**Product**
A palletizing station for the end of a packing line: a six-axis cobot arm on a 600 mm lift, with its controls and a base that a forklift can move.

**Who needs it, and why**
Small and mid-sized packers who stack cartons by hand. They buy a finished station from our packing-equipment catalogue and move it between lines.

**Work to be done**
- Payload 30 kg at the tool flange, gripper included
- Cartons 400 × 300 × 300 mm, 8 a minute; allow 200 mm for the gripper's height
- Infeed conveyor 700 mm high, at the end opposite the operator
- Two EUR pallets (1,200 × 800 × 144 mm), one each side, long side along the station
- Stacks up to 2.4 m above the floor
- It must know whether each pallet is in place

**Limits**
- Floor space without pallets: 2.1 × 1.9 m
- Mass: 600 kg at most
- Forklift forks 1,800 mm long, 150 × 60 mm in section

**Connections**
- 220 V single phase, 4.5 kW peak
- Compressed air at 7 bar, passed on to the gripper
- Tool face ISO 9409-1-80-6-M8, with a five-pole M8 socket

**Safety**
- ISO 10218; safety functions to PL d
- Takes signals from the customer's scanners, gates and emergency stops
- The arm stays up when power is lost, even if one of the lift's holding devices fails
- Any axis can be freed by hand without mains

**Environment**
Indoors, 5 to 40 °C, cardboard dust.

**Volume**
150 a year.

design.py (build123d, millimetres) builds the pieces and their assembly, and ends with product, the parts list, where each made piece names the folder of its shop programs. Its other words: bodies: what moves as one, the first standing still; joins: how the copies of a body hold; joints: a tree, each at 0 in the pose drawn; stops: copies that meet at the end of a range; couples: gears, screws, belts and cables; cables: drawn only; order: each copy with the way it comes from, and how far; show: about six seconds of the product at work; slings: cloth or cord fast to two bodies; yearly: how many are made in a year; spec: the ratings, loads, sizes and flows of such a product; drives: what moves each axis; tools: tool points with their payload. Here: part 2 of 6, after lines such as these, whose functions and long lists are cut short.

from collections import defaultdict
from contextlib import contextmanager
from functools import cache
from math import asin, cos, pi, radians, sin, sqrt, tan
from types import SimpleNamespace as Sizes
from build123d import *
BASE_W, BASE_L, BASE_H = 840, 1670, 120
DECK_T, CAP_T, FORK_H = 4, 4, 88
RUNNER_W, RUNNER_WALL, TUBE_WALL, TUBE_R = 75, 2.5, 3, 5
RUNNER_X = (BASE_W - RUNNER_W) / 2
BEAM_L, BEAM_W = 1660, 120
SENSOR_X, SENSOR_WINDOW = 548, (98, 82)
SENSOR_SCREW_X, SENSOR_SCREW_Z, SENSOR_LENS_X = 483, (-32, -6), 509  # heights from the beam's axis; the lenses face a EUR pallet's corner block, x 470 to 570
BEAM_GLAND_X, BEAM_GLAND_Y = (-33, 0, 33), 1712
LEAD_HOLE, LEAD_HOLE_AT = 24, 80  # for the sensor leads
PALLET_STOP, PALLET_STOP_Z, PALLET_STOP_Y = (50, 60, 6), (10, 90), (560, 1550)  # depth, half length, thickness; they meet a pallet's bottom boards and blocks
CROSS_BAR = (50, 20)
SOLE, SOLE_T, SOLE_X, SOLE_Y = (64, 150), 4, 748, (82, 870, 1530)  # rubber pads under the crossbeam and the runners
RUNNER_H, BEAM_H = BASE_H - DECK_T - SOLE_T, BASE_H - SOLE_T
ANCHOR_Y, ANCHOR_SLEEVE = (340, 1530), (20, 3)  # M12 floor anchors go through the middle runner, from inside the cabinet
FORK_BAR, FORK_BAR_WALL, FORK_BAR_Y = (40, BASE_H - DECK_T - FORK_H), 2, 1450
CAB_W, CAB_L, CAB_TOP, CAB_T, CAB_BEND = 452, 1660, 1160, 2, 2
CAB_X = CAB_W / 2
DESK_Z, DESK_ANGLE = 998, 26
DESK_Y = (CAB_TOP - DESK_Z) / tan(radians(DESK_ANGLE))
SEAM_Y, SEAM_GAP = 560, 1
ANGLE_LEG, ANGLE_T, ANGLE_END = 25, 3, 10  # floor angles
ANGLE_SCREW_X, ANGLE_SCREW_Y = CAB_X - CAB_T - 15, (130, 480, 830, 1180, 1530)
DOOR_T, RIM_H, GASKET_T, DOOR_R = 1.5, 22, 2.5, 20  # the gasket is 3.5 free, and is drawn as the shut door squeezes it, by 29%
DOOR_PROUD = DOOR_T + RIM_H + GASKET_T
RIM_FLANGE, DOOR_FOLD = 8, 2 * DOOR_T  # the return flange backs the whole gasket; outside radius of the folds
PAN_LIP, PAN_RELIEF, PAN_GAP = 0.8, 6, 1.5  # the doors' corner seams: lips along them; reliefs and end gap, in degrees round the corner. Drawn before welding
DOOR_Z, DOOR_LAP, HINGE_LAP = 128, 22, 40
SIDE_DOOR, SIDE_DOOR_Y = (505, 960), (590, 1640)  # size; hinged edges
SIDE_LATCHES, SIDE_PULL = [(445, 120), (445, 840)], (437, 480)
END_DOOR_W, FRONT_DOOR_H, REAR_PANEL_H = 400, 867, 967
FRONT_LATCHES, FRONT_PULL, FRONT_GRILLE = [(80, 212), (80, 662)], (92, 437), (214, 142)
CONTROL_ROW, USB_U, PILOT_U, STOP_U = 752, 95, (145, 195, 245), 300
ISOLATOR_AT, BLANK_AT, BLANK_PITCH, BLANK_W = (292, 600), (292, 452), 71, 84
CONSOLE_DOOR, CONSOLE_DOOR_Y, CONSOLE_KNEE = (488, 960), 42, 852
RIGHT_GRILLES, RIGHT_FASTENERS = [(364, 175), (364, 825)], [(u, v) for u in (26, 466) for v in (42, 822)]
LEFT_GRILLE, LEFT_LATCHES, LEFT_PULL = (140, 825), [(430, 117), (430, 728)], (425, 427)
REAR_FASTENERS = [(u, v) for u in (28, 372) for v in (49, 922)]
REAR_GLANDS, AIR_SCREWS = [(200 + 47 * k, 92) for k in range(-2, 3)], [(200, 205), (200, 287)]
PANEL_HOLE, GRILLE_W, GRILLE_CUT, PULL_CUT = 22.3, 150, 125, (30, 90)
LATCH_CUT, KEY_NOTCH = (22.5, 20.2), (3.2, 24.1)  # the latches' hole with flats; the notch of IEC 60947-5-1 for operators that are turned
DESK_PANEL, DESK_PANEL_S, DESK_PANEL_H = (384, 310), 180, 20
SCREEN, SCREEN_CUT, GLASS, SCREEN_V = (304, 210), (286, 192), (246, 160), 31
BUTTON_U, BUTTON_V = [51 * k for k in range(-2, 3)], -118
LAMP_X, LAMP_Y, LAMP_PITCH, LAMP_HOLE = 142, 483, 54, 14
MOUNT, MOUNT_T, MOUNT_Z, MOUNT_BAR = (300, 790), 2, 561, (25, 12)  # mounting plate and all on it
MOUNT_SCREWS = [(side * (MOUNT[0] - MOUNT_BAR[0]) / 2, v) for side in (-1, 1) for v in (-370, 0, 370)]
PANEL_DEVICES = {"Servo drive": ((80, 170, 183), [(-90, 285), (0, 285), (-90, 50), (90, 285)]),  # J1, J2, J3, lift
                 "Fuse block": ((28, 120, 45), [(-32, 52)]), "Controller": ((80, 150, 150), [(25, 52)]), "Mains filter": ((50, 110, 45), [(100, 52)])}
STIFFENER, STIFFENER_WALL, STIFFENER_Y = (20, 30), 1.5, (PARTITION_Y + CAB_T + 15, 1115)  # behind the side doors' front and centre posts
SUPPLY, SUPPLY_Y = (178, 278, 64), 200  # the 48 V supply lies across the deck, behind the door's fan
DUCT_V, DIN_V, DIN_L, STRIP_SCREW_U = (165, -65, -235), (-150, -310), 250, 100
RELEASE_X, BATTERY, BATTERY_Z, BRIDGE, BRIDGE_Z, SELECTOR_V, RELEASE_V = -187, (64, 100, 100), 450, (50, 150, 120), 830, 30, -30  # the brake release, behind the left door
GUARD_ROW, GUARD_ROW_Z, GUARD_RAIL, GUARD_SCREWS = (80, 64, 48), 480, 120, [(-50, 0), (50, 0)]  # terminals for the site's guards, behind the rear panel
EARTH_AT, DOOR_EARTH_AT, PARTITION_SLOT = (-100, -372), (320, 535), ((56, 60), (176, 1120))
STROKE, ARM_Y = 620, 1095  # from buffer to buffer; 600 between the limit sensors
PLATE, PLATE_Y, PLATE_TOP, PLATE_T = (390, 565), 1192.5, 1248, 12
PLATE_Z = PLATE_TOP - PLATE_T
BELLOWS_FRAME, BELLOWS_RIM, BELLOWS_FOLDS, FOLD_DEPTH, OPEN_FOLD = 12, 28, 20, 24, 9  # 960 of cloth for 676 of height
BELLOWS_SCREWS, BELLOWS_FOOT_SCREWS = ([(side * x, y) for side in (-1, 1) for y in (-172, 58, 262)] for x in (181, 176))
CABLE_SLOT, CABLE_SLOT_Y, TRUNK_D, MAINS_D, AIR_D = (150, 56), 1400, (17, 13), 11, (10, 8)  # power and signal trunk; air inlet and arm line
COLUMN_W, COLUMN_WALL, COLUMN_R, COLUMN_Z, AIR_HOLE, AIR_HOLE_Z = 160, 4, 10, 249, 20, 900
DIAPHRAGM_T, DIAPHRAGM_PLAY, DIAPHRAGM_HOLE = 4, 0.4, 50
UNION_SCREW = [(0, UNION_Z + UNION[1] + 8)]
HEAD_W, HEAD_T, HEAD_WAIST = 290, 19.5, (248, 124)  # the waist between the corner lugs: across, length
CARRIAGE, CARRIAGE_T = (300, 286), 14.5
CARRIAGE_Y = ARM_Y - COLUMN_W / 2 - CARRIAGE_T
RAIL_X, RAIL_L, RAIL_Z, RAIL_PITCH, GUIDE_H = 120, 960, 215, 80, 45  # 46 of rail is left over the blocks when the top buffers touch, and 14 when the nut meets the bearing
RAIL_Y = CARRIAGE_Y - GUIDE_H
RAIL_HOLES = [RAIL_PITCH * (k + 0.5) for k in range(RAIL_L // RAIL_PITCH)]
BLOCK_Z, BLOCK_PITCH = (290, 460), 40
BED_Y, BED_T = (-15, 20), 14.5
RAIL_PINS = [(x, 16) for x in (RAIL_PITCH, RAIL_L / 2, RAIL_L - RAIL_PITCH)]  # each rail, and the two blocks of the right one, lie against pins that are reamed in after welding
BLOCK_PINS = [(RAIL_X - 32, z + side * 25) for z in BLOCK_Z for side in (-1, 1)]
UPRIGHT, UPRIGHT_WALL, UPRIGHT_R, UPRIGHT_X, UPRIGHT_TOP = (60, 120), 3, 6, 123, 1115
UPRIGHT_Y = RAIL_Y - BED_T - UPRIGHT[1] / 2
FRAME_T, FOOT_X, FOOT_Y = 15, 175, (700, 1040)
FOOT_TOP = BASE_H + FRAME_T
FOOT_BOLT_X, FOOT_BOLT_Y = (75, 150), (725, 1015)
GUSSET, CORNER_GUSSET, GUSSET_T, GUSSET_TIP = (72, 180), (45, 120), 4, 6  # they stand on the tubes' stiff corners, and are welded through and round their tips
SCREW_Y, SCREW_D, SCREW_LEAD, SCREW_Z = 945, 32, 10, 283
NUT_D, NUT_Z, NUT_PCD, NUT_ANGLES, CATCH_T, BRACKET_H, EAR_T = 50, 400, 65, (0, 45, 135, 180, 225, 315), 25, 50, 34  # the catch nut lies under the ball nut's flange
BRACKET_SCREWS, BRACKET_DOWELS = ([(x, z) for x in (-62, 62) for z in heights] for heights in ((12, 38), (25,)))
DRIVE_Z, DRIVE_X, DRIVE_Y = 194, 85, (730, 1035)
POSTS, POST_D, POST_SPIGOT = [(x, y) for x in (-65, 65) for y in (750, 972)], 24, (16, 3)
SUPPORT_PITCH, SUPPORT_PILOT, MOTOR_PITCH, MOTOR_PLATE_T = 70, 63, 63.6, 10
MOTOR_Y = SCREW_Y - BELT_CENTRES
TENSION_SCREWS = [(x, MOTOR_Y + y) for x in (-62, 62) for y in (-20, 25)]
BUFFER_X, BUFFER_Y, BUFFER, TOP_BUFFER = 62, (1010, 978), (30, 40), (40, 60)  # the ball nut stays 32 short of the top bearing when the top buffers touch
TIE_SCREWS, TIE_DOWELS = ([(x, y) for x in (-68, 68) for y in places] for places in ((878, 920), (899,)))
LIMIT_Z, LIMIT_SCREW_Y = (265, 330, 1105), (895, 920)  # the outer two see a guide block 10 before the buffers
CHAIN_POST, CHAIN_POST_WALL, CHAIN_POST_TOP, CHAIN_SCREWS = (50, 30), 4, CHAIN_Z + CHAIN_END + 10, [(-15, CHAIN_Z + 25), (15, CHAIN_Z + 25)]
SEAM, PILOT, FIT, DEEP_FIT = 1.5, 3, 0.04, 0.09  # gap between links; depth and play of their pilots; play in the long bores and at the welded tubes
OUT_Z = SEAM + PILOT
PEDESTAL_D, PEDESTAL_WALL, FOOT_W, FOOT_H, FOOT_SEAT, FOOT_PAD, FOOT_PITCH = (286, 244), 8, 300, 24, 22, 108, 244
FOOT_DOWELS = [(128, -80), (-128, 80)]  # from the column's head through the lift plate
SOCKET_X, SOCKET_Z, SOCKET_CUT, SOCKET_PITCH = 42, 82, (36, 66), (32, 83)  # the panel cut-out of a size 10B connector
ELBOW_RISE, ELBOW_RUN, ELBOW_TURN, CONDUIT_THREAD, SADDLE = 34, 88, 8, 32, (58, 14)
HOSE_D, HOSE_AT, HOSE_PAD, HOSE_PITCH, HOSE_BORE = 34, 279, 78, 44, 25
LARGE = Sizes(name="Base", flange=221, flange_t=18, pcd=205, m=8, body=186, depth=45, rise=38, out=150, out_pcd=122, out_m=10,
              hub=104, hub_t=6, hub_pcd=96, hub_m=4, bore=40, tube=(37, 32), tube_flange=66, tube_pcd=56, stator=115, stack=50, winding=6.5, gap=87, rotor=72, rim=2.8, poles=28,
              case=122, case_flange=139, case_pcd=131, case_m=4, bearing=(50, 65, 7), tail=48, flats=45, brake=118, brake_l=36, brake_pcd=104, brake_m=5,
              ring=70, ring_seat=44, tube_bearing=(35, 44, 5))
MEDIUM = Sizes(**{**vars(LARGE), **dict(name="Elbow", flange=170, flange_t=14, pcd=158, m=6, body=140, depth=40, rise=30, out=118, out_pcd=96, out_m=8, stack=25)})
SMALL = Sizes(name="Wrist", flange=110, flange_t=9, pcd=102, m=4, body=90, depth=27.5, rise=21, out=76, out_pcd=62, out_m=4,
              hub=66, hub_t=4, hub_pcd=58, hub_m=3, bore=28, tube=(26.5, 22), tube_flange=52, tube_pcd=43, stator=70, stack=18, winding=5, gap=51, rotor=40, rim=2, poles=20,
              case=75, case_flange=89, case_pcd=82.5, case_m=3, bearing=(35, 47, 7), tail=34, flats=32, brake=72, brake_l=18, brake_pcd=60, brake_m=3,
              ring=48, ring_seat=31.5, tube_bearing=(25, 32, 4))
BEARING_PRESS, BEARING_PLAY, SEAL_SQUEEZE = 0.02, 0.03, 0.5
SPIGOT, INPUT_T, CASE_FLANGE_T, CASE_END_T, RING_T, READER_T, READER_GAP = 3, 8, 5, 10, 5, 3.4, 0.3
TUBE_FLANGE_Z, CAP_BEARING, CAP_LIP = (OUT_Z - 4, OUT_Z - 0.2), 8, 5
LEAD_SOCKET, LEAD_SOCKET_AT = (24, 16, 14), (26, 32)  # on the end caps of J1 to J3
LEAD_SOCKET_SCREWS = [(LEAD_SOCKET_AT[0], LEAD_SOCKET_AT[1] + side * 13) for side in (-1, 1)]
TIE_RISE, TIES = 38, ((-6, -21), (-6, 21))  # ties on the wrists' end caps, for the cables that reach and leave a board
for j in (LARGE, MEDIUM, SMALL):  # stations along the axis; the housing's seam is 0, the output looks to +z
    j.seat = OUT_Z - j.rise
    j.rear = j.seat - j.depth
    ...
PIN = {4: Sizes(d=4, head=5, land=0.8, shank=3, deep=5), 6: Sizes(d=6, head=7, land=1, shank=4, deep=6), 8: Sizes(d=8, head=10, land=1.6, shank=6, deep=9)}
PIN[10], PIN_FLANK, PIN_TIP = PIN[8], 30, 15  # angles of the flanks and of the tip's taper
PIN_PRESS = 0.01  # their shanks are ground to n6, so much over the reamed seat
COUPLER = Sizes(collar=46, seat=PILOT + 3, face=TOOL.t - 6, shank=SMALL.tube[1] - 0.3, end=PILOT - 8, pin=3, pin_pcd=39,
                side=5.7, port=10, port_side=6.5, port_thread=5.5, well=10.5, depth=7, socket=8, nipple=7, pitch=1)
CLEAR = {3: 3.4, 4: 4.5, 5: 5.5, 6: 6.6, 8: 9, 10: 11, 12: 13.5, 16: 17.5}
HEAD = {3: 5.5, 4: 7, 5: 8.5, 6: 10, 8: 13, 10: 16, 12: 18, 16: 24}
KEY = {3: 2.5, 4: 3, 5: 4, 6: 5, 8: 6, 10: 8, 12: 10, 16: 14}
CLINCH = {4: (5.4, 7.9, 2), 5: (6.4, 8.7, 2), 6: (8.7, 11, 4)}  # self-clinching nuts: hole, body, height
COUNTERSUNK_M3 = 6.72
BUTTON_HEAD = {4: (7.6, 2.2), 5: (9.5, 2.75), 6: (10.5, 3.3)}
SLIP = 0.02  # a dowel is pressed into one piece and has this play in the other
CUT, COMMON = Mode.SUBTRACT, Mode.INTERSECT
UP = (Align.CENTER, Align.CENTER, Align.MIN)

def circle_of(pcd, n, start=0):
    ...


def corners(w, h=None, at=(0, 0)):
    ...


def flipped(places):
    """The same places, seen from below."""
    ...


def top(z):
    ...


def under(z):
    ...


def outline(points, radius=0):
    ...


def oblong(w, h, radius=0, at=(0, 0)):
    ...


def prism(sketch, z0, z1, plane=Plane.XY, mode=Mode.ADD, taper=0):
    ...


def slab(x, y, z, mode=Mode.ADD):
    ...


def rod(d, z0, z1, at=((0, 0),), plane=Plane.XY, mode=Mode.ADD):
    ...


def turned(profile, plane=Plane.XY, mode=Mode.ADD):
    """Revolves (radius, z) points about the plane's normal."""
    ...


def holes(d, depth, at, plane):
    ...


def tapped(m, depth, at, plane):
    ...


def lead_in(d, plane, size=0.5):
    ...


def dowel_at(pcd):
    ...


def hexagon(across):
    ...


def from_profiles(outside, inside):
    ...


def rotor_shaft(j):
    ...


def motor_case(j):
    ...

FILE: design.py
def cable_tube_profiles(j):
    r, bore, flange, journal, (low, high) = j.tube[0] / 2, j.tube[1] / 2, (j.tube_flange - FIT) / 2, (j.tube_bearing[0] - BEARING_PLAY) / 2, TUBE_FLANGE_Z
    return ([(journal - 0.3, j.tube_end), (journal, j.tube_end + 0.3), (journal, j.tube_shoulder), (r, j.tube_shoulder), (r, low), (flange - 0.3, low), (flange, low + 0.3), (flange, high)],
            [(bore + 0.5, j.tube_end), (bore, j.tube_end + 0.5), (bore, high - 1.5), (bore + 1.5, high)])


def cable_tube(j):
    with BuildPart() as tube:
        from_profiles(*cable_tube_profiles(j))
        with Locations(top(TUBE_FLANGE_Z[1])), Locations(*circle_of(j.tube_pcd, 3)):
            CounterSinkHole(CLEAR[3] / 2, COUNTERSUNK_M3 / 2, 5, 90)
    return tube.part


def end_cap_profiles(j):
    """Seats on the reader at z = 0. Its bearing carries the cable tube's free end, and its mouth guides the lines."""
    r, pilot, seat, mouth, end = j.cap / 2, (j.cap_pilot + FIT) / 2, (j.tube_bearing[1] - BEARING_PRESS) / 2, j.tube[1] / 2, j.cap_end - j.cap_seat
    room, stop = 0.5 - CAP_BEARING, j.tube_end - j.cap_seat
    return ([(r - 1, end), (r, end + 1), (r, -0.5), (r - 0.5, 0)],
            [(mouth + 3, end), (mouth, end + 3), (mouth, stop - 0.5), (seat - 1.2, stop - 0.5), (seat - 1.2, stop), (seat, stop), (seat, room - 0.3), (seat + 0.3, room), (pilot, room), (pilot, -0.5), (pilot + 0.5, 0)])


def end_cap(j):
    with BuildPart() as cap:
        from_profiles(*end_cap_profiles(j))
        holes(CLEAR[3], j.cap_seat - j.cap_end, circle_of(j.brake_pcd, 3), top(0))
        if j is LARGE:
            tapped(3, 7.5, flipped(LEAD_SOCKET_SCREWS), under(j.cap_end - j.cap_seat))
    return cap.part


@cache
def make_base_rotor_shaft():
    return rotor_shaft(LARGE)


@cache
def make_elbow_rotor_shaft():
    return rotor_shaft(MEDIUM)


@cache
def make_wrist_rotor_shaft():
    return rotor_shaft(SMALL)


@cache
def make_base_motor_case():
    return motor_case(LARGE)


@cache
def make_elbow_motor_case():
    return motor_case(MEDIUM)


@cache
def make_wrist_motor_case():
    return motor_case(SMALL)


@cache
def make_base_cable_tube():
    return cable_tube(LARGE)


@cache
def make_elbow_cable_tube():
    return cable_tube(MEDIUM)


@cache
def make_wrist_cable_tube():
    return cable_tube(SMALL)


@cache
def make_arm_end_cap():
    return end_cap(LARGE)


@cache
def make_wrist_end_cap():
    return end_cap(SMALL)


# ================================================================ joint cartridges: bought pieces
def ring(outer, inner, z0, z1):
    with BuildPart() as part:
        rod(outer, z0, z1)
        rod(inner, z0, z1, mode=CUT)
    return part.part


def reducer_case(j):
    with BuildPart() as case:
        rod(j.body, j.rear, -0.5)
        chamfer(case.edges().filter_by(GeomType.CIRCLE), 0.8)
        rod(j.flange, j.seat, j.seat + j.flange_t)
        rod(j.stator, j.rear, j.rear - SPIGOT)
        rod(j.out + 0.6, j.seat + 2, OUT_Z, mode=CUT)
        rod(j.bore + 8.6, j.rear - SPIGOT, OUT_Z, mode=CUT)
        holes(CLEAR[j.m], j.flange_t, circle_of(j.pcd, 12, 15), top(j.seat + j.flange_t))
        holes(PIN[j.m].d + SLIP, j.flange_t, dowel_at(j.pcd), top(j.seat + j.flange_t))
        holes(j.case_m, 10, circle_of(j.case_pcd, 6), under(j.rear))
    return case.part


def reducer_output(j):
    bolts, pin = circle_of(j.out_pcd, 12, 15), PIN[j.out_m]
    with BuildPart() as output:
        rod(j.out, j.seat + 2.3, OUT_Z)
        chamfer(output.edges().filter_by(GeomType.CIRCLE), 0.5)
        rod(j.bore + 8.6, j.seat, OUT_Z, mode=CUT)
        rod(j.tube_flange, TUBE_FLANGE_Z[0], OUT_Z, mode=CUT)
        holes(3, 8, circle_of(j.tube_pcd, 3), top(TUBE_FLANGE_Z[0]))
        holes(pin.d + SLIP, pin.head + 2, dowel_at(j.out_pcd), top(OUT_Z))
        holes(j.out_m, 2.25 * j.out_m, bolts, top(OUT_Z))
    return output.part


def reducer_input(j):
    with BuildPart() as shaft:
        rod(j.bore + 8, j.shaft - 2, -0.5)
        rod(j.hub, j.shaft, j.shaft + INPUT_T)
        rod(j.bore, j.shaft - 2, 0, mode=CUT)
        holes(j.hub_m, INPUT_T, circle_of(j.hub_pcd, 6), under(j.shaft))
    return shaft.part


def stator(j):
    with BuildPart() as stack:
        rod(j.stator, j.stack_end, j.stack_top)
        rod(j.gap, j.stack_end, j.stack_top, mode=CUT)
    return stack.part


def windings(j):
    with BuildPart() as coils:
        for z in (j.stack_top, j.stack_end - j.winding):
            rod(j.stator - 2 * j.rim, z, z + j.winding)
            rod(j.gap + 2.6, z, z + j.winding, mode=CUT)
        ends = coils.edges().filter_by(GeomType.CIRCLE).group_by(Axis.Z)
        chamfer(ends[0] + ends[-1], 1.5)
    return coils.part


def rotor(j):
    with BuildPart() as magnets:
        rod(j.gap - 1.2, j.stack_end - 2, j.stack_top + 2)
        rod(j.rotor, j.stack_end - 2, j.stack_top + 2, mode=CUT)
        with Locations((0, 0, j.stack_end - 2)), PolarLocations(j.gap / 2, j.poles):
            Box(5, 0.6, j.stack + 4, align=UP, mode=CUT)
    return magnets.part


def bearing_ring(size, outer):
    bore, d, width = size
    race = bore + 0.32 * (d - bore)
    return ring(d, race + 0.2, 0, width) if outer else ring(race, bore, 0, width)


def brake_body(j):
    """Its face that seats on the motor case is z = 0. It has a pilot on each side."""
    screws = circle_of(j.brake_pcd, 3, 60)
    with BuildPart() as body:
        rod(j.brake, 0, -j.brake_l)
        chamfer(body.edges(Select.LAST).filter_by(GeomType.CIRCLE), 0.8)
        rod(j.lip, 0, 2)
        rod(j.cap_pilot, -j.brake_l, -j.brake_l - 1.5)
        rod(j.tail + 6, 2, -j.brake_l - 1.5, mode=CUT)
        rod(j.brake_pcd - 8, -3.8, -7.2, mode=CUT)
        holes(CLEAR[j.brake_m], j.brake_l, screws, top(0))
        rod(HEAD[j.brake_m] + 0.5, j.brake_m - j.brake_l, -j.brake_l - 1.5, screws, mode=CUT)
        holes(3, 10, circle_of(j.brake_pcd, 3), under(-j.brake_l))
    return body.part


def brake_disc(j):
    with BuildPart() as bore:
        rod(j.tail + 0.04, 0, -j.brake_l - 2)
        slab((-j.flats / 2 - 0.02, j.flats / 2 + 0.02), (-j.tail, j.tail), (0, -j.brake_l - 2), COMMON)
    with BuildPart() as disc:
        rod(j.tail + 5, -4, -j.brake_l - 1.5)
        rod(j.brake_pcd - 9, -4, -7)
        add(bore.part, mode=CUT)
    return disc.part


def ring_screw(seat):
    """Where the top of an encoder ring's set screw lies."""
    return Plane((-seat / 2 - 6, 0, -RING_T / 2), (0, 1, 0), (-1, 0, 0))


def encoder_ring(j, seat):
    """Its face that stops on the shaft's shoulder is z = 0."""
    with BuildPart() as magnet:
        rod(j.ring, 0, -RING_T)
        rod(3, -7, j.ring, plane=ring_screw(seat), mode=CUT)
        rod(seat + 0.02, 0, -RING_T, mode=CUT)
    return magnet.part


def encoder_reader(j):
    """Its aluminium carrier sits on the brake's pilot at z = 0 and pilots the end cap. It reads a ring on each side."""
    face, back = j.shaft_end - READER_GAP - j.brake_end, j.cap_seat - j.brake_end
    with BuildPart() as reader:
        rod(j.cap, 0, back)
        rod(j.cap_pilot, back, face - READER_T)
        rod(j.cap_pilot + 0.02, 0, face, mode=CUT)
        rod(j.tube[0] + 3, 0, -20, mode=CUT)
        holes(CLEAR[3], 20, circle_of(j.brake_pcd, 3), top(0))
    return reader.part


def lead_socket():
    """Lies under an end cap, whose back is z = 0. The plug enters from -x."""
    (length, width, height), (x, y) = LEAD_SOCKET, LEAD_SOCKET_AT
    with BuildPart() as socket:
        prism(oblong(length, width, 0, (x, y)), -height, 0)
        prism(oblong(8, 34, 3, (x, y)), -2, 0)
        add(lead_plug(0.1), mode=CUT)
        holes(CLEAR[3], 2, LEAD_SOCKET_SCREWS, top(0))
    return socket.part


def lead_plug(grow=0):
    """One corner of its nose is cut off, as a key."""
    (length, width, height), (x, y) = LEAD_SOCKET, LEAD_SOCKET_AT
    mouth, w, low, high = x - length / 2, width / 2 - 1.5 + grow, 1.5 - grow - height, grow - 1.5
    with BuildPart() as plug:
        slab((mouth - 22, mouth), (y - width / 2, y + width / 2), (-height, -0.5))
        prism(outline([(y - w, low), (y + w - 3, low), (y + w, low + 3), (y + w, high), (y - w, high)]), mouth, mouth + 10, Plane.YZ)
    return plug.part


def seam_seal(j):
    """Its skirt sits in the housing's recess; the next link bends its thin lip."""
    r, lip = j.flange / 2 + 1, SEAM + SEAL_SQUEEZE
    with BuildPart() as seal:
        turned([(r - 2.5, -2.5), (r + 0.15, -2.5), (r + 0.15, 0), (r + 2.5, 0), (r + 2.5, 0.5), (r - 1, 0.5), (r + 2.5, lip - 0.6), (r + 2.5, lip), (r + 1.5, lip), (r - 2.5, 0.8)])
    return seal.part


# ================================================================ fittings of the arm
PEGS = [(-25, 29.5), (25, 29.5)]
NIPPLE_L, TOOL_SOCKET_L, NIPPLE_PLAY = 18, 16, 0.08  # behind their seats in the tool coupler; the nipple's bond gap


def cable_tie():
    """On a stand-off; its loop lies across x."""
    loop = Plane((0, 0, TIE_RISE), (0, 1, 0), (1, 0, 0))
    with BuildPart() as tie:
        rod(12, 0, 2)
        rod(5, 2, TIE_RISE - 3.6)
        prism(oblong(14, 9, 4.4), -2.5, 2.5, loop)
        prism(oblong(12, 6.6, 3.2), -3, 3, loop, CUT)
    return tie.part


def heavy_socket():
    """Size 10B panel housing with its insert and two locking levers. The clamp behind the insert takes the cables' pull and twist off the contacts."""
    with BuildPart() as socket:
        prism(oblong(20, SOCKET_CUT[1] - 2, 3), -34, -18)
        prism(oblong(9, 60), -34, -18, mode=CUT)
        prism(oblong(22, 54), -28, -18, mode=CUT)
        prism(oblong(44, 94, 4), 0, 4)
        prism(oblong(43, 72, 4), 4, 26)
        prism(oblong(SOCKET_CUT[0] - 2, SOCKET_CUT[1] - 2, 3), -18, 0)
        for side in (-1, 1):
            prism(outline([(4, side * 6), (22, side * 4), (34, side * 26), (30, side * 32), (12, side * 30)]), -24, 24, Plane((0, 0, 0), (0, 0, 1), (-1, 0, 0)))
        prism(oblong(43.4, 73, 4), 26, 40, mode=CUT)
        prism(oblong(35, 64, 3), 12, 27, mode=CUT)
        rod(4.1, -25, 25, PEGS, Plane.YZ, CUT)
        holes(CLEAR[4], 4, corners(*SOCKET_PITCH), top(4))
    return socket.part


def heavy_plug():
    """Size 10B hood with a side entry."""
    with BuildPart() as hood:
        loft([Pos(0, 0, z) * oblong(43, h, 4) for z, h in ((26, 72), (40, 72), (98, 58))], ruled=True)
        prism(oblong(34.8, 63.8, 3), 12.5, 26)
        rod(4, -22.3, 22.3, PEGS, Plane.YZ)
        rod(30, 25, 40, [(0, 72)], Plane.XZ)
        holes(25, 14, [(0, 72)], Plane.XZ.offset(40))
        holes(20, 40, [(0, 72)], Plane.XZ.offset(40))
    return hood.part


def gland(m, height, thread, cable=0):
    """Cable gland, metric thread toward -z, closed on its cable or on a blanking plug."""
    with BuildPart() as body:
        prism(hexagon(m + 4), 0, 0.2 * height)
        rod(m, -thread, 0.4 * height)
        prism(hexagon(m + 4), 0.35 * height, 0.7 * height)
        turned([(0, 0.7 * height), (m / 2 + 2, 0.7 * height), (m / 2 + 1, 0.88 * height), (m / 2 - 2, height), (0, height)])
        rod(cable + 0.2, -thread, height, mode=CUT) if cable else rod(0.55 * m, height - 3, height, mode=CUT)
    return body.part


def hose_fitting():
    with BuildPart() as fitting:
        turned([(0, -13), (HOSE_BORE / 2 - 0.3, -13), (HOSE_BORE / 2 - 0.3, -5), (16, -5), (16, 0), (21, 0), (21, 8), (19, 9), (19, 16), (21.5, 18), (21.5, 50), (0, 50)])
        rod(HOSE_BORE - 4, -13, 50, mode=CUT)
        rod(HOSE_D + 1, 18, 50, mode=CUT)
    return fitting.part


def hose_nipple():
    """The elbow's threaded base, which it swivels in."""
    with BuildPart() as nipple:
        turned([(HOSE_BORE / 2, -10), (16, -10), (16, 0), (23, 0), (23, 8), (19, 10), (15.1, 10), (15.1, 6.1), (17.1, 6.1), (17.1, 1.9), (HOSE_BORE / 2, 1.9)])
    return nipple.part


def hose_elbow():
    """Swivelling 90 degree conduit fitting; the hose leaves toward +x."""
    out = Plane((0, 0, ELBOW_RISE), (0, 1, 0), (1, 0, 0))
    with BuildPart() as fitting:
        turned([(0, 2), (17, 2), (17, 6), (15, 6), (15, 10.1), (19, 10.1), (19, ELBOW_RISE), (0, ELBOW_RISE)])
        with Locations((0, 0, ELBOW_RISE)):
            Sphere(20)
        turned([(0, 0), (18.5, 0), (18.5, 42), (22, 46), (22, ELBOW_RUN), (0, ELBOW_RUN)], out)
        with Locations((0, 0, ELBOW_RISE)):
            Sphere(17, mode=CUT)
        rod(HOSE_BORE, -10, ELBOW_RISE, mode=CUT)
        rod(HOSE_BORE + 2, 0, ELBOW_RUN, plane=out, mode=CUT)
        rod(HOSE_D + 1, 50, ELBOW_RUN, plane=out, mode=CUT)
    return fitting.part


def air_nipple():
    """Bonded and sealed in its seat with retaining compound, up to its collar, z = 0. The air line goes 16 over its stem, under a crimped sleeve."""
    with BuildPart() as nipple:
        rod(10, -NIPPLE_L, 0)
        rod(AIR_D[1] + 0.6, -NIPPLE_L, -2, mode=CUT)
        rod(COUPLER.nipple - NIPPLE_PLAY, -NIPPLE_L, 8)
        rod(AIR_D[1] - 2, -NIPPLE_L, 8, mode=CUT)
    return nipple.part


def tool_socket():
    """M8 socket, IEC 61076-2-104. Its head seats on z = 0, and is turned by the slot in its rim."""
    with BuildPart() as socket:
        rod(10, 0, COUPLER.depth)
        rod(COUPLER.socket, -8, 0)
        rod(6.5, -TOOL_SOCKET_L, -8)
        rod(8, 1.5, COUPLER.depth, mode=CUT)
        slab((-5, 5), (-0.6, 0.6), (COUPLER.depth - 1, COUPLER.depth), CUT)
        rod(5.2, 1.5, COUPLER.depth - 1)
        holes(1, 4, circle_of(3, 5), top(COUPLER.depth - 1))
    return socket.part


def screw_plug(m, head):
    with BuildPart() as plug:
        rod(m, -8, 0)
        rod(head, 0, 3)
        prism(hexagon(m / 2), -2, 3, mode=CUT)
    return plug.part


@cache
def countersunk_screw(length):
    """M3; its top is z = 0."""
    with BuildPart() as screw:
        turned([(0, -length), (1.2, -length), (1.5, 0.3 - length), (1.5, 1.5 - COUNTERSUNK_M3 / 2), (COUNTERSUNK_M3 / 2, 0), (0, 0)])
        prism(hexagon(2), -1.3, 0, mode=CUT)
    return screw.part


@cache
def cap_screw(m, length):
    with BuildPart() as screw:
        turned([(0, -length), (0.4 * m, -length), (m / 2, 0.1 * m - length), (m / 2, 0), (HEAD[m] / 2, 0), (HEAD[m] / 2, 0.9 * m), (HEAD[m] / 2 - 0.1 * m, m), (0, m)])
        prism(hexagon(KEY[m]), 0.45 * m, m, mode=CUT)
    return screw.part


@cache
def dowel(d, length):
    with BuildPart() as pin:
        rod(d, 0, length)
        chamfer(pin.edges().filter_by(GeomType.CIRCLE), d / 10)
    return pin.part


@cache
def diamond_pin(m):
    """Its shoulder is z = 0, and its lands look along y."""
    p = PIN[m]
    r, shank, land, tip = p.d / 2, (p.shank + PIN_PRESS) / 2, p.land / 2, p.d / 4
    waist = land + r * tan(radians(PIN_FLANK))
    with BuildPart() as pin:
        turned([(0, 0), (r, 0), (r, p.head - tip), (r - tip * tan(radians(PIN_TIP)), p.head), (0, p.head)])
        prism(outline([(waist, 0), (land, r), (-land, r), (-waist, 0), (-land, -r), (land, -r)]), 0, p.head, mode=COMMON)
        turned([(0, -p.deep), (shank - 0.4, -p.deep), (shank, 0.8 - p.deep), (shank, 0), (0, 0)])
    return pin.part


@cache
def button_screw(m, length):
    d, h = BUTTON_HEAD[m]
    with BuildPart() as screw:
        turned([(0, -length), (0.4 * m, -length), (m / 2, 0.1 * m - length), (m / 2, 0), (d / 2, 0), (d / 2, 0.15 * h), (0.42 * d, 0.55 * h), (0.24 * d, h), (0, h)])
        prism(hexagon(0.6 * m), 0.4 * h, h, mode=CUT)
    return screw.part


# ================================================================ base
def box_tube(w, h, wall, radius, z0, z1, plane=Plane.XY):
    prism(oblong(w, h, radius), z0, z1, plane)
    prism(oblong(w - 2 * wall, h - 2 * wall, radius - wall), z0, z1, plane, CUT)


FOOT_BOLTS = [(side * x, y) for side in (-1, 1) for x in FOOT_BOLT_X for y in FOOT_BOLT_Y]
ANGLE_SCREWS = [(side * ANGLE_SCREW_X, y) for side in (-1, 1) for y in ANGLE_SCREW_Y]
SUPPLY_SCREWS = [(side * (SUPPLY[1] / 2 + 7), SUPPLY_Y) for side in (-1, 1)]
CROSS_BAR_L, CROSS_BAR_HOLES = RUNNER_X - RUNNER_W, [(x - RUNNER_W / 2, 0) for x in FOOT_BOLT_X]
RUNNER_TOP = Plane((0, RUNNER_H / 2, LEAD_HOLE_AT), (1, 0, 0), (0, 1, 0))
SLEEVE_HOLE, SLEEVE_HOLES = ANCHOR_SLEEVE[0] + 0.1, [(0, y - BASE_L + LEAD_HOLE_AT) for y in ANCHOR_Y]


@cache
def make_deck():
    with BuildPart() as deck:
        slab((-BASE_W / 2, BASE_W / 2), (CAP_T, BASE_L), (0, DECK_T))
        holes(CLEAR[12], DECK_T, FOOT_BOLTS + [(0, y) for y in ANCHOR_Y], top(DECK_T))
        holes(CLINCH[5][0], DECK_T, ANGLE_SCREWS + SUPPLY_SCREWS, top(DECK_T))
        holes(LEAD_HOLE + 1.5, DECK_T, [(0, BASE_L - LEAD_HOLE_AT)], top(DECK_T))
    return deck.part


@cache
def make_runner():
    with BuildPart() as runner:
        box_tube(RUNNER_W, RUNNER_H, RUNNER_WALL, TUBE_R, 0, BASE_L - CAP_T)
        holes(LEAD_HOLE, RUNNER_WALL, [(0, 0)], RUNNER_TOP)
        holes(SLEEVE_HOLE, RUNNER_H, SLEEVE_HOLES, RUNNER_TOP)
    return runner.part


@cache
def make_anchor_sleeve():
    d, wall = ANCHOR_SLEEVE
    with BuildPart() as sleeve:
        rod(d, 0, RUNNER_H)
        rod(d - 2 * wall, 0, RUNNER_H, mode=CUT)
    return sleeve.part


@cache
def make_fork_bar():
    with BuildPart() as bar:
        box_tube(*FORK_BAR, FORK_BAR_WALL, 2 * FORK_BAR_WALL, 0, CROSS_BAR_L, Plane.YZ)
    return bar.part


def sole():
    with BuildPart() as pad:
        prism(oblong(*SOLE, 5), 0, SOLE_T)
        holes(CLEAR[12], SOLE_T, [(0, 0)], top(SOLE_T))
    return pad.part


@cache
def make_front_plate():
    inner, outer = RUNNER_W / 2, BASE_W / 2
    half = [(inner, SOLE_T), (inner, FORK_H), (outer - RUNNER_W, FORK_H), (outer - RUNNER_W, SOLE_T), (outer, SOLE_T), (outer, BASE_H)]
    with BuildPart() as plate:
        prism(outline(half + [(-x, z) for x, z in half[::-1]], 4), 0, CAP_T)
    return plate.part


BEAM_GLANDS = [(x, BEAM_GLAND_Y - BASE_L - BEAM_W / 2) for x in BEAM_GLAND_X]
BEAM_FRONT = Plane((0, -BEAM_W / 2, 0), (1, 0, 0), (0, -1, 0))


@cache
def make_crossbeam():
    """Along x, about its own axis."""
    with BuildPart() as beam:
        box_tube(BEAM_W, BEAM_H, TUBE_WALL, TUBE_R, CAP_T - BEAM_L / 2, BEAM_L / 2 - CAP_T, Plane.YZ)
        for side in (-1, 1):
            prism(oblong(*SENSOR_WINDOW, 5, (side * SENSOR_X, 0)), -TUBE_WALL, 1, BEAM_FRONT, CUT)
            holes(CLEAR[5], TUBE_WALL, [(side * SENSOR_SCREW_X, z) for z in SENSOR_SCREW_Z], BEAM_FRONT)
        holes(LEAD_HOLE, TUBE_WALL, [(0, 0)], BEAM_FRONT)
        holes(12, TUBE_WALL, BEAM_GLANDS, top(BEAM_H / 2))
    return beam.part


@cache
def make_beam_cap():
    with BuildPart() as cap:
        prism(oblong(BEAM_W, BEAM_H, TUBE_R), 0, CAP_T)
        prism(oblong(46, 98, 3, (27, 0)), 0, CAP_T, mode=CUT)
        holes(18, CAP_T, [(-28, 0)], top(CAP_T))
    return cap.part


@cache
def make_pallet_stop():
    """Bent from flat bar, with slanting ends that a pallet slides past. The runner's side is y = 0."""
    out, half, t = PALLET_STOP
    with BuildPart() as stop:
        prism(folded([(-half - out - 10, -10), (-half, out), (half, out), (half + out + 10, -10)], t, t), *PALLET_STOP_Z)
        slab((-BASE_W, BASE_W), (0, 2 * out), (0, BASE_H), COMMON)
    return stop.part


@cache
def make_cross_bar():
    with BuildPart() as bar:
        slab((0, CROSS_BAR_L), (-CROSS_BAR[0] / 2, CROSS_BAR[0] / 2), (-CROSS_BAR[1], 0))
        holes(12, CROSS_BAR[1], CROSS_BAR_HOLES, top(0))
    return bar.part


GUARD_PLANE = Plane((0, CHAIN_POST[1] / 2, GUARD_ROW_Z), (0, 0, 1), (0, 1, 0))


@cache
def make_chain_post():
    with BuildPart() as post:
        box_tube(*CHAIN_POST, CHAIN_POST_WALL, UPRIGHT_R, BASE_H, CHAIN_POST_TOP)
        holes(4, CHAIN_POST_WALL, CHAIN_SCREWS, Plane.XZ.offset(CHAIN_POST[1] / 2))
        holes(5, CHAIN_POST_WALL, GUARD_SCREWS, GUARD_PLANE)
    return post.part


# ================================================================ cabinet
def door_place(origin, outward, along):
    return Plane(origin, along, outward).location

DOOR_X = CAB_X + DOOR_PROUD
FRONT_DOOR_AT = door_place((-END_DOOR_W / 2, -DOOR_PROUD, DOOR_Z), (0, -1, 0), (1, 0, 0))
REAR_PANEL_AT = door_place((END_DOOR_W / 2, CAB_L + DOOR_PROUD, DOOR_Z), (0, 1, 0), (-1, 0, 0))
RIGHT_PANEL_AT = door_place((DOOR_X, CONSOLE_DOOR_Y, DOOR_Z), (1, 0, 0), (0, 1, 0))
LEFT_DOOR_AT = door_place((-DOOR_X, CONSOLE_DOOR_Y + CONSOLE_DOOR[0], DOOR_Z), (-1, 0, 0), (0, -1, 0))
SIDE_DOORS_AT = [door_place((side * DOOR_X, y, DOOR_Z + SIDE_DOOR[1] * (side != way)), (side, 0, 0), (0, way, 0)) for side in (1, -1) for y, way in zip(SIDE_DOOR_Y, (1, -1))]
DESK = Plane((0, DESK_PANEL_S * cos(radians(DESK_ANGLE)), DESK_Z + DESK_PANEL_S * sin(radians(DESK_ANGLE))), (1, 0, 0), (0, -sin(radians(DESK_ANGLE)), cos(radians(DESK_ANGLE))))
SCREEN_SCREWS = corners(SCREEN_CUT[0] + 10, SCREEN_CUT[1] - 40, (0, SCREEN_V))
LAMP_SCREWS = [p for side in (-1, 1) for p in corners(LAMP_PITCH, at=(side * LAMP_X, LAMP_Y))]
CONSOLE_PATH = [(0, BASE_H), (0, DESK_Z), (DESK_Y, CAB_TOP), (SEAM_Y - SEAM_GAP / 2, CAB_TOP)]
HOUSING_PATH = [(SEAM_Y + SEAM_GAP / 2, CAB_TOP), (CAB_L, CAB_TOP), (CAB_L, BASE_H)]


def side_outline(path, foot):
    """A wall's outline in (y, z), rounded where the folded sheet beside it is."""
    with BuildSketch() as sketch:
        Polygon(*(path + [foot])[::-1], align=None)
        fillet([v for v in sketch.vertices() if any(abs(v.X - y) + abs(v.Y - z) < 0.01 for y, z in path[1:-1])], CAB_BEND + CAB_T)
    return sketch.sketch


def folded(path, t, radius):
    """Section of a sheet whose outside follows the path, turning right."""
    ways = [(Vector(b) - Vector(a)).normalized() for a, b in zip(path, path[1:])]
    rights = [Vector(w.Y, -w.X) for w in ways]
    inside = [Vector(p) + (a + b) * (t / (1 + a.dot(b))) for p, a, b in zip(path, [rights[0], *rights], [*rights, rights[-1]])]
    with BuildSketch() as sketch:
        with BuildLine():
            FilletPolyline(*path, radius=radius + t)
            FilletPolyline(*inside, radius=radius)
            Line(path[0], inside[0])
            Line(path[-1], inside[-1])
        make_face()
    return sketch.sketch


def console_door_corners(mirrored=False, lap=(0, 0, 0)):
    """lap: how far the front, the rear and the other edges are drawn in."""
    (w, h), slope = CONSOLE_DOOR, tan(radians(DESK_ANGLE))
    knee = CONSOLE_KNEE - lap[2] / cos(radians(DESK_ANGLE))
    points = [(lap[0], lap[2]), (w - lap[1], lap[2]), (w - lap[1], h - lap[2]), ((h - lap[2] - knee) / slope, h - lap[2]), (lap[0], knee + lap[0] * slope)]
    return [(w - u, v) for u, v in points[1::-1] + points[:1:-1]] if mirrored else points


def rectangle_corners(w, h):
    return [(0, 0), (w, 0), (w, h), (0, h)]


@cache
def make_console_side():
    """Flat, in (y, z)."""
    with BuildPart() as side:
        prism(side_outline(CONSOLE_PATH, (CONSOLE_PATH[-1][0], BASE_H)), 0, CAB_T)
        prism(Pos(CONSOLE_DOOR_Y, DOOR_Z) * outline(console_door_corners(lap=(HINGE_LAP, HINGE_LAP, DOOR_LAP)), 10), 0, CAB_T, mode=CUT)
        holes(CLINCH[6][0], CAB_T, [(CONSOLE_DOOR_Y + u, DOOR_Z + v) for u, v in RIGHT_FASTENERS], top(CAB_T))
    return side.part


@cache
def make_housing_side():
    w, h = SIDE_DOOR
    with BuildPart() as side:
        prism(side_outline(HOUSING_PATH, (HOUSING_PATH[0][0], BASE_H)), 0, CAB_T)
        for y, way in zip(SIDE_DOOR_Y, (1, -1)):
            prism(oblong(w - HINGE_LAP - DOOR_LAP, h - 2 * DOOR_LAP, 10, (y + way * (w + HINGE_LAP - DOOR_LAP) / 2, DOOR_Z + h / 2)), 0, CAB_T, mode=CUT)
    return side.part


@cache
def make_console_hood():
    with BuildPart() as hood:
        prism(folded(CONSOLE_PATH, CAB_T, CAB_BEND), CAB_T - CAB_X, CAB_X - CAB_T, Plane.YZ)
        prism(oblong(END_DOOR_W - 2 * HINGE_LAP, FRONT_DOOR_H - 2 * DOOR_LAP, 10, (0, DOOR_Z + FRONT_DOOR_H / 2)), -CAB_T, 0, Plane.XZ, CUT)
        prism(oblong(DESK_PANEL[0] - 30, DESK_PANEL[1] - 24, 10), -CAB_T - 1, 1, DESK, CUT)
        holes(CLINCH[4][0], CAB_T, LAMP_SCREWS, top(CAB_TOP))
        holes(LAMP_HOLE, CAB_T, [(-LAMP_X, LAMP_Y), (LAMP_X, LAMP_Y)], top(CAB_TOP))
    return hood.part


@cache
def make_housing_roof():
    rear = Plane((0, CAB_L, 0), (-1, 0, 0), (0, 1, 0))
    with BuildPart() as roof:
        prism(folded(HOUSING_PATH, CAB_T, CAB_BEND), CAB_T - CAB_X, CAB_X - CAB_T, Plane.YZ)
        prism(oblong(*(size - 2 * BELLOWS_RIM for size in PLATE), 6, (0, PLATE_Y)), CAB_TOP - CAB_T, CAB_TOP, mode=CUT)
        holes(CLEAR[5], CAB_T, [(x, PLATE_Y + y) for x, y in BELLOWS_FOOT_SCREWS], top(CAB_TOP))
        prism(oblong(END_DOOR_W - 100, REAR_PANEL_H - 2 * DOOR_LAP, 10, (0, DOOR_Z + REAR_PANEL_H / 2)), -CAB_T, 0, rear, CUT)
        holes(CLINCH[6][0], CAB_T, [(u - END_DOOR_W / 2, DOOR_Z + v) for u, v in REAR_FASTENERS], rear)
    return roof.part


@cache
def make_partition():
    """Flat, in (x, z); its corners clear the floor angles."""
    x, notch = CAB_X - CAB_T, ANGLE_LEG + 1
    half = [(x - notch, BASE_H), (x - notch, BASE_H + notch), (x, BASE_H + notch), (x, CAB_TOP - CAB_T)]
    with BuildPart() as wall:
        prism(outline(half + [(-u, v) for u, v in half[::-1]]), 0, CAB_T)
        for side in (-1, 1):
            prism(oblong(*PARTITION_SLOT[0], 8, (side * PARTITION_SLOT[1][0], PARTITION_SLOT[1][1])), 0, CAB_T, mode=CUT)
    return wall.part


ANGLE_HOLES = [(CAB_X - CAB_T - ANGLE_SCREW_X, y - CAB_L / 2) for y in ANGLE_SCREW_Y]
MOUNT_BAR_HOLES = [(0, v) for u, v in MOUNT_SCREWS if u > 0]


@cache
def make_floor_angle():
    """Along z, its corner on the axis."""
    leg, t, half = ANGLE_LEG, ANGLE_T, CAB_L / 2 - ANGLE_END
    with BuildPart() as angle:
        prism(outline([(0, 0), (leg, 0), (leg, t), (t, t), (t, leg), (0, leg)]), -half, half)
        holes(CLEAR[5], t, ANGLE_HOLES, Plane.XZ)
    return angle.part


STIFFENER_Z = (BASE_H + ANGLE_LEG, CAB_TOP - CAB_T)


@cache
def make_stiffener():
    with BuildPart() as tube:
        box_tube(*STIFFENER, STIFFENER_WALL, 2 * STIFFENER_WALL, *STIFFENER_Z)
    return tube.part


@cache
def make_mounting_bar():
    with BuildPart() as bar:
        prism(oblong(*MOUNT_BAR), -MOUNT[1] / 2, MOUNT[1] / 2)
        holes(6, MOUNT_BAR[1], MOUNT_BAR_HOLES, Plane.XZ.offset(MOUNT_BAR[1] / 2))
    return bar.part


def device_screws(size, at):
    return [(at[0], at[1] + side * (size[1] / 2 + 7)) for side in (-1, 1)]


def strip_screws(v):
    return [(-STRIP_SCREW_U, v), (STRIP_SCREW_U, v)]


PLATE_NUTS = [p for size, places in PANEL_DEVICES.values() for at in places for p in device_screws(size, at)] + [p for v in DUCT_V + DIN_V for p in strip_screws(v)] + [EARTH_AT]


@cache
def make_mounting_plate():
    with BuildPart() as plate:
        prism(oblong(*MOUNT, 5), -MOUNT_T, 0)
        holes(CLEAR[6], MOUNT_T, MOUNT_SCREWS, top(0))
        holes(CLINCH[5][0], MOUNT_T, PLATE_NUTS, top(0))
    return plate.part


@cache
def make_desk_panel():
    """A tray, face up at z = 0."""
    # Its relieved corners are welded shut as it goes on the hood, and are drawn open
    (w, h), t = DESK_PANEL, DOOR_T
    with BuildPart() as tray:
        for size, other, plane in ((w, h, Plane.XZ), (h, w, Plane.YZ)):
            path = [(-size / 2, -DESK_PANEL_H), (-size / 2, 0), (size / 2, 0), (size / 2, -DESK_PANEL_H)]
            prism(folded(path, t, t), 2 * t - other / 2, other / 2 - 2 * t, plane)
        prism(oblong(*SCREEN_CUT, 2, (0, SCREEN_V)), -t, 0, mode=CUT)
        holes(CLEAR[3], t, SCREEN_SCREWS, top(0))
        holes(PANEL_HOLE, t, [(u, BUTTON_V) for u in BUTTON_U], top(0))
    return tray.part


def flatted(d, across, at=(0, 0)):
    with BuildSketch() as sketch, Locations(at):
        Circle(d / 2)
        Rectangle(across, across, mode=COMMON)
    return sketch.sketch


def inset(shape, width):
    with BuildSketch() as inner:
        add(shape)
        offset(amount=-width)
    return inner.sketch


def pan_body(shape, wall=0):
    with BuildPart() as body:
        prism(inset(shape, wall) if wall else shape, wall - DOOR_T - RIM_H, -wall)
        levels = body.edges().group_by(Axis.Z)
        fillet(levels[0] + levels[-1], DOOR_FOLD - wall)
    return body.part


def pan_sides(points):
    """For each straight side: a plane at its end, with x along it; its length; and the turn of the corner that follows."""
    legs = [Vector(b) - Vector(a) for a, b in zip(points, points[1:] + points[:1])]
    turns = [a.get_angle(b) for a, b in zip(legs, legs[1:] + legs[:1])]
    cut = [DOOR_R * tan(radians(turn / 2)) for turn in turns]
    return [(Plane(Vector(points[k]) + leg - leg.normalized() * cut[k], leg, (0, 0, 1)), leg.length - cut[k - 1] - cut[k], turns[k]) for k, leg in enumerate(legs)]


def corner_rings(start, angle, *sections):
    """Parts of rings about a corner's axis, from so many degrees past -y. A section: its radii and its heights."""
    with BuildPart() as rings:
        for (inner, outer), (low, high) in sections:
            with BuildSketch(Plane.XZ.rotated((0, 0, start - 90))), Locations((inner, low)):
                Rectangle(outer - inner, high - low, align=Align.MIN)
            revolve(axis=Axis.Z, revolution_arc=angle)
    return rings.part


@cache
def pan_corner(turn):
    """The seams that the weld fills, and the lips that narrow them."""
    r, t, fold, lip, h = DOOR_R, DOOR_T, DOOR_FOLD, PAN_LIP, DOOR_T + RIM_H
    seams = [corner_rings(0, turn, ((r - fold, r + 1), (-fold, 1)), ((r - fold, r + 1), (-h - 1, fold - h))),
             corner_rings(turn - PAN_GAP, PAN_GAP, ((r - RIM_FLANGE - 1, r + 1), (-h - 1, -t - lip)))]
    on_flats, on_tab = (r - fold, r - fold + lip), (r - t, r)
    lips = corner_rings(PAN_RELIEF, turn - 2 * PAN_RELIEF, (on_flats, (-t, 0)), (on_flats, (-h, t - h)), (on_tab, (-fold, lip - fold)), (on_tab, (fold - h - lip, fold - h)))
    return seams, lips


def door_pan(points, round_holes=(), grilles=(), pull=None, latches=(), notches=()):
    """Folded from one blank, with a return flange; its outside is z = 0. A tab of each side is dressed round the corner, welded and ground."""
    shape = outline(points, DOOR_R)
    outside, room = pan_body(shape), pan_body(shape, DOOR_T)
    ends = [(end.location * Pos(0, DOOR_R), *pan_corner(turn)) for end, _, turn in pan_sides(points)]
    with BuildPart() as face:
        add(outside)
        add(room, mode=CUT)
        prism(inset(shape, RIM_FLANGE), -DOOR_PROUD, -DOOR_FOLD, mode=CUT)
        add([at * seam for at, seams, _ in ends for seam in seams], mode=CUT)
        add([at * lips for at, _, lips in ends])
        for d, at in round_holes:
            holes(d, DOOR_T, at, top(0))
        for at in latches:
            prism(flatted(*LATCH_CUT, at), -DOOR_T, 0, mode=CUT)
        for u, v in notches:
            slab((u - KEY_NOTCH[0] / 2, u + KEY_NOTCH[0] / 2), (v, v + KEY_NOTCH[1] - PANEL_HOLE / 2), (-DOOR_T, 0), CUT)
        for at in grilles:
            prism(oblong(GRILLE_CUT, GRILLE_CUT, 1, at), -DOOR_T, 0, mode=CUT)
        if pull:
            prism(oblong(*PULL_CUT, 1, pull), -DOOR_T, 0, mode=CUT)
    return face.part


@cache
def make_side_door():
    return door_pan(rectangle_corners(*SIDE_DOOR), pull=SIDE_PULL, latches=SIDE_LATCHES)


@cache
def make_front_door():
    controls = [(u, CONTROL_ROW) for u in (USB_U, *PILOT_U, STOP_U)]
    round_holes = [(PANEL_HOLE, controls + [ISOLATOR_AT]), (CLEAR[4], corners(BLANK_PITCH, at=BLANK_AT)), (50, [BLANK_AT])]
    return door_pan(rectangle_corners(END_DOOR_W, FRONT_DOOR_H), round_holes, [FRONT_GRILLE], FRONT_PULL, FRONT_LATCHES, [controls[-1], ISOLATOR_AT])


@cache
def make_rear_panel():
    return door_pan(rectangle_corners(END_DOOR_W, REAR_PANEL_H), [(CLEAR[12], REAR_FASTENERS), (20.4, REAR_GLANDS), (CLEAR[5], AIR_SCREWS)])


@cache
def make_right_panel():
    return door_pan(console_door_corners(), [(CLEAR[12], RIGHT_FASTENERS)], RIGHT_GRILLES)


@cache
def make_left_door():
    return door_pan(console_door_corners(mirrored=True), grilles=[LEFT_GRILLE], pull=LEFT_PULL, latches=LEFT_LATCHES)


def gasket(points):
    shape = outline(points, DOOR_R)
    with BuildPart() as strip:
        prism(inset(shape, DOOR_FOLD), -GASKET_T / 2, GASKET_T / 2)
        prism(inset(shape, RIM_FLANGE), -GASKET_T, GASKET_T, mode=CUT)
    return strip.part


OUTLINES = {"Side": rectangle_corners(*SIDE_DOOR), "Front": rectangle_corners(END_DOOR_W, FRONT_DOOR_H), "Rear": rectangle_corners(END_DOOR_W, REAR_PANEL_H), "Console": console_door_corners(), "Left": console_door_corners(mirrored=True)}


BRIDGE_PATH = [(side * BRIDGE[1] / 2, z) for side, z in ((-1, 0), (-1, BRIDGE[2]), (1, BRIDGE[2]), (1, 0))]


@cache
def make_release_bridge():
    """Stands on the partition, z = 0, and carries the brake release's selector and button."""
    w, _, h = BRIDGE
    with BuildPart() as bridge:
        prism(folded(BRIDGE_PATH, DOOR_T, DOOR_T), -w / 2, w / 2, Plane.YZ)
        holes(PANEL_HOLE, DOOR_T, [(0, SELECTOR_V), (0, RELEASE_V)], top(h))
        slab((-KEY_NOTCH[0] / 2, KEY_NOTCH[0] / 2), (SELECTOR_V, SELECTOR_V + KEY_NOTCH[1] - PANEL_HOLE / 2), (h - DOOR_T, h), CUT)
    return bridge.part


@cache
def make_blank_plate():
    with BuildPart() as plate:
        prism(oblong(BLANK_W, BLANK_W, 4), 0, DOOR_T)
        holes(CLEAR[4], DOOR_T, corners(BLANK_PITCH), top(DOOR_T))
    return plate.part


# ================================================================ lift: made pieces, in the station's x and y
@cache
def make_lift_foot():
    with BuildPart() as foot:
        prism(oblong(2 * FOOT_X, FOOT_Y[1] - FOOT_Y[0], 15, (0, sum(FOOT_Y) / 2)), 0, FRAME_T)
        prism(oblong(90, 250, 20, (0, sum(FOOT_Y) / 2)), 0, FRAME_T, mode=CUT)
        holes(CLEAR[12], FRAME_T, FOOT_BOLTS, top(FRAME_T))
        holes(10, FRAME_T, POSTS, top(FRAME_T))
        holes(POST_SPIGOT[0] + FIT, POST_SPIGOT[1] + 0.5, POSTS, top(FRAME_T))
    return foot.part


LIMIT_SCREWS = [(y - UPRIGHT_Y, z) for z in LIMIT_Z for y in LIMIT_SCREW_Y]


@cache
def make_upright():
    with BuildPart() as upright:
        box_tube(*UPRIGHT, UPRIGHT_WALL, UPRIGHT_R, FOOT_TOP, UPRIGHT_TOP)
        holes(3, UPRIGHT_WALL, LIMIT_SCREWS, Plane.YZ.offset(UPRIGHT[0] / 2))
    return upright.part


BED_ENDS = (FOOT_TOP - RAIL_Z, CAB_TOP - 5 - RAIL_Z)  # it stands on the foot and ends under the roof, past the highest place of the blocks' loaded balls


@cache
def make_rail_bed():
    """Along x from the rail's foot; the rail seats on z = 0."""
    with BuildPart() as bed:
        slab(BED_ENDS, BED_Y, (-BED_T, 0))
        holes(4, BED_T, RAIL_PINS, top(0))
        holes(8, BED_T, [(x, 0) for x in RAIL_HOLES], top(0))
    return bed.part


@cache
def make_gusset(width, height):
    """x runs along the plate, y along the tube."""
    with BuildPart() as gusset:
        prism(outline([(0, 0), (width, 0), (width, GUSSET_TIP), (GUSSET_TIP, height), (0, height)]), -GUSSET_T / 2, GUSSET_T / 2)
    return gusset.part


@cache
def make_frame_tie():
    x, front, rear = UPRIGHT_X + UPRIGHT[0] / 2 + 7, UPRIGHT_Y - UPRIGHT[1] / 2 - 7, RAIL_Y - BED_T
    with BuildPart() as tie:
        prism(outline([(-x, front), (x, front), (x, rear), (50, rear), (50, SCREW_Y - 50), (-50, SCREW_Y - 50), (-50, rear), (-x, rear)], 6), 0, FRAME_T)
        holes(8, FRAME_T, TIE_SCREWS, top(FRAME_T))
        holes(6, FRAME_T, TIE_DOWELS, top(FRAME_T))
    return tie.part


TOP_BEARING = (25, 52, 15)
TOP_SEAT, SCREW_GROWTH = TOP_BEARING[1] + BEARING_PLAY, 0.3  # the journal slides up in the inner ring as the screw warms
BUFFERS = [[(side * BUFFER_X, y) for side in (-1, 1)] for y in BUFFER_Y]


@cache
def make_bearing_plate():
    with BuildPart() as plate:
        prism(oblong(2 * DRIVE_X, 133, 8, (0, CARRIAGE_Y - 70.5)), 0, FRAME_T)
        holes(TOP_SEAT, FRAME_T, [(0, SCREW_Y)], top(FRAME_T))
        lead_in(TOP_SEAT, Plane((0, SCREW_Y, FRAME_T)))
        holes(CLEAR[8], FRAME_T, TIE_SCREWS, top(FRAME_T))
        holes(6 + SLIP, FRAME_T, TIE_DOWELS, top(FRAME_T))
        holes(8, FRAME_T, BUFFERS[1], top(FRAME_T))
    return plate.part


SUPPORT_SCREWS = corners(SUPPORT_PITCH, at=(0, SCREW_Y))


@cache
def make_drive_plate():
    with BuildPart() as plate:
        prism(oblong(2 * DRIVE_X, DRIVE_Y[1] - DRIVE_Y[0], 8, (0, sum(DRIVE_Y) / 2)), 0, FRAME_T)
        prism(oblong(86, 94, 8, (0, MOTOR_Y)), 0, FRAME_T, mode=CUT)
        for at in TENSION_SCREWS:  # slots to tension the belt
            with BuildSketch(), Locations(at):
                SlotOverall(25, 11, rotation=90)
            extrude(amount=FRAME_T, mode=CUT)
        holes(SUPPORT_PILOT + FIT, FRAME_T, [(0, SCREW_Y)], top(FRAME_T))
        lead_in(SUPPORT_PILOT + FIT, Plane((0, SCREW_Y, FRAME_T)))
        holes(CLEAR[10], FRAME_T, POSTS, top(FRAME_T))
        holes(POST_SPIGOT[0] + FIT, POST_SPIGOT[1] + 0.5, flipped(POSTS), under(0))
        holes(8, FRAME_T, SUPPORT_SCREWS + BUFFERS[0], top(FRAME_T))
    return plate.part


@cache
def make_motor_plate():
    with BuildPart() as plate:
        prism(oblong(156, 88, 6, (0, MOTOR_Y + 1)), -MOTOR_PLATE_T, 0)
        holes(70.4, MOTOR_PLATE_T, [(0, MOTOR_Y)], top(0))
        holes(6, MOTOR_PLATE_T, corners(MOTOR_PITCH, at=(0, MOTOR_Y)), top(0))
        holes(8, MOTOR_PLATE_T, TENSION_SCREWS, top(0))
    return plate.part


def post_profiles():
    r, h, pilot, end = POST_D / 2, DRIVE_Z - FOOT_TOP, POST_SPIGOT[0] / 2, POST_SPIGOT[1]
    half = [(pilot - 0.5, -end), (pilot, 0.5 - end), (pilot, 0), (r - 0.5, 0), (r, 0.5)]
    return half + [(u, h - z) for u, z in half[::-1]], [(CLEAR[10] / 2, -end), (CLEAR[10] / 2, h + end)]


@cache
def make_post():
    with BuildPart() as post:
        from_profiles(*post_profiles())
    return post.part


NUT_SCREWS = [(NUT_PCD / 2 * cos(radians(a)), NUT_PCD / 2 * sin(radians(a))) for a in NUT_ANGLES]
BRACKET_BACK = CARRIAGE_Y - SCREW_Y
BRACKET_FACE = Plane((0, BRACKET_BACK, 0), (-1, 0, 0), (0, 1, 0))
BRACKET_HALF = [(45, -42), (45, BRACKET_BACK - EAR_T), (78, BRACKET_BACK - EAR_T), (78, BRACKET_BACK)]


@cache
def make_nut_bracket():
    """About the ball screw's axis; the nut's flange seats on z = 0."""
    with BuildPart() as bracket:
        prism(outline(BRACKET_HALF + [(-x, y) for x, y in BRACKET_HALF[::-1]]), 0, BRACKET_H)
        fillet([e for e in bracket.edges().filter_by(Axis.Z) if abs(e.center().X) < 50], 11)
        holes(NUT_D + FIT, BRACKET_H, [(0, 0)], under(0))
        lead_in(NUT_D + FIT, under(0))
        tapped(8, 16, NUT_SCREWS, under(0))
        holes(CLEAR[8], EAR_T, BRACKET_SCREWS, BRACKET_FACE)
        holes(6 + SLIP, EAR_T, BRACKET_DOWELS, BRACKET_FACE)
    return bracket.part


BLOCK_SCREWS = [p for side in (-1, 1) for z in BLOCK_Z for p in corners(BLOCK_PITCH, at=(side * RAIL_X, z))]


@cache
def make_carriage_plate():
    """Flat, in (x, z); the blocks seat on z = 0."""
    with BuildPart() as plate:
        prism(oblong(*CARRIAGE, 8, (0, COLUMN_Z + CARRIAGE[1] / 2)), -CARRIAGE_T, 0)
        prism(oblong(110, 130, 20, (0, COLUMN_Z + 100)), -CARRIAGE_T, 0, mode=CUT)
        holes(CLEAR[8], CARRIAGE_T, BLOCK_SCREWS, top(0))
        holes(8, CARRIAGE_T, [(x, NUT_Z + z) for x, z in BRACKET_SCREWS], top(0))
        holes(6, CARRIAGE_T, [(x, NUT_Z + z) for x, z in BRACKET_DOWELS], top(0))
        holes(4, CARRIAGE_T, BLOCK_PINS, top(0))
    return plate.part


COLUMN_BACK = Plane((0, COLUMN_W / 2, 0), (-1, 0, 0), (0, 1, 0))


@cache
def make_column():
    with BuildPart() as column:
        box_tube(COLUMN_W, COLUMN_W, COLUMN_WALL, COLUMN_R, COLUMN_Z, PLATE_Z - HEAD_T)
        holes(4, COLUMN_WALL, CHAIN_SCREWS + UNION_SCREW, COLUMN_BACK)
        holes(AIR_HOLE, COLUMN_WALL, [(0, AIR_HOLE_Z)], COLUMN_BACK)
    return column.part


@cache
def make_column_diaphragm():
    width = COLUMN_W - 2 * COLUMN_WALL - DIAPHRAGM_PLAY
    with BuildPart() as plate:
        prism(oblong(width, width, COLUMN_R - COLUMN_WALL + 1), 0, DIAPHRAGM_T)
        holes(DIAPHRAGM_HOLE, DIAPHRAGM_T, [(0, 0)], top(DIAPHRAGM_T))
    return plate.part


HEAD_SCREWS = circle_of(220, 4)


@cache
def make_column_head():
    with BuildPart() as head:
        prism(oblong(HEAD_W, HEAD_W, 20), -HEAD_T, 0)
        with BuildSketch(), PolarLocations(HEAD_W / 2, 4):
            RectangleRounded(HEAD_W - HEAD_WAIST[0], HEAD_WAIST[1], 15)
        extrude(amount=-HEAD_T, mode=CUT)
        holes(130, HEAD_T, [(0, 0)], top(0))
        holes(16, HEAD_T, corners(FOOT_PITCH), top(0))
        holes(8, HEAD_T, HEAD_SCREWS, top(0))
        holes(10, HEAD_T, FOOT_DOWELS, top(0))
    return head.part


@cache
def make_lift_plate():
    """About the arm's axis."""
    with BuildPart() as plate:
        prism(oblong(*PLATE, 4, (0, PLATE_Y - ARM_Y)), -PLATE_T, 0)
        prism(oblong(*CABLE_SLOT, 20, (0, CABLE_SLOT_Y - ARM_Y)), -PLATE_T, 0, mode=CUT)
        holes(130, PLATE_T, [(0, 0)], top(0))
        holes(CLEAR[16], PLATE_T, corners(FOOT_PITCH), top(0))
        holes(CLEAR[8], PLATE_T, HEAD_SCREWS, top(0))
        holes(CLEAR[10], PLATE_T, FOOT_DOWELS, top(0))
        holes(CLEAR[5], PLATE_T, [(x, PLATE_Y - ARM_Y + y) for x, y in BELLOWS_SCREWS], top(0))
    return plate.part
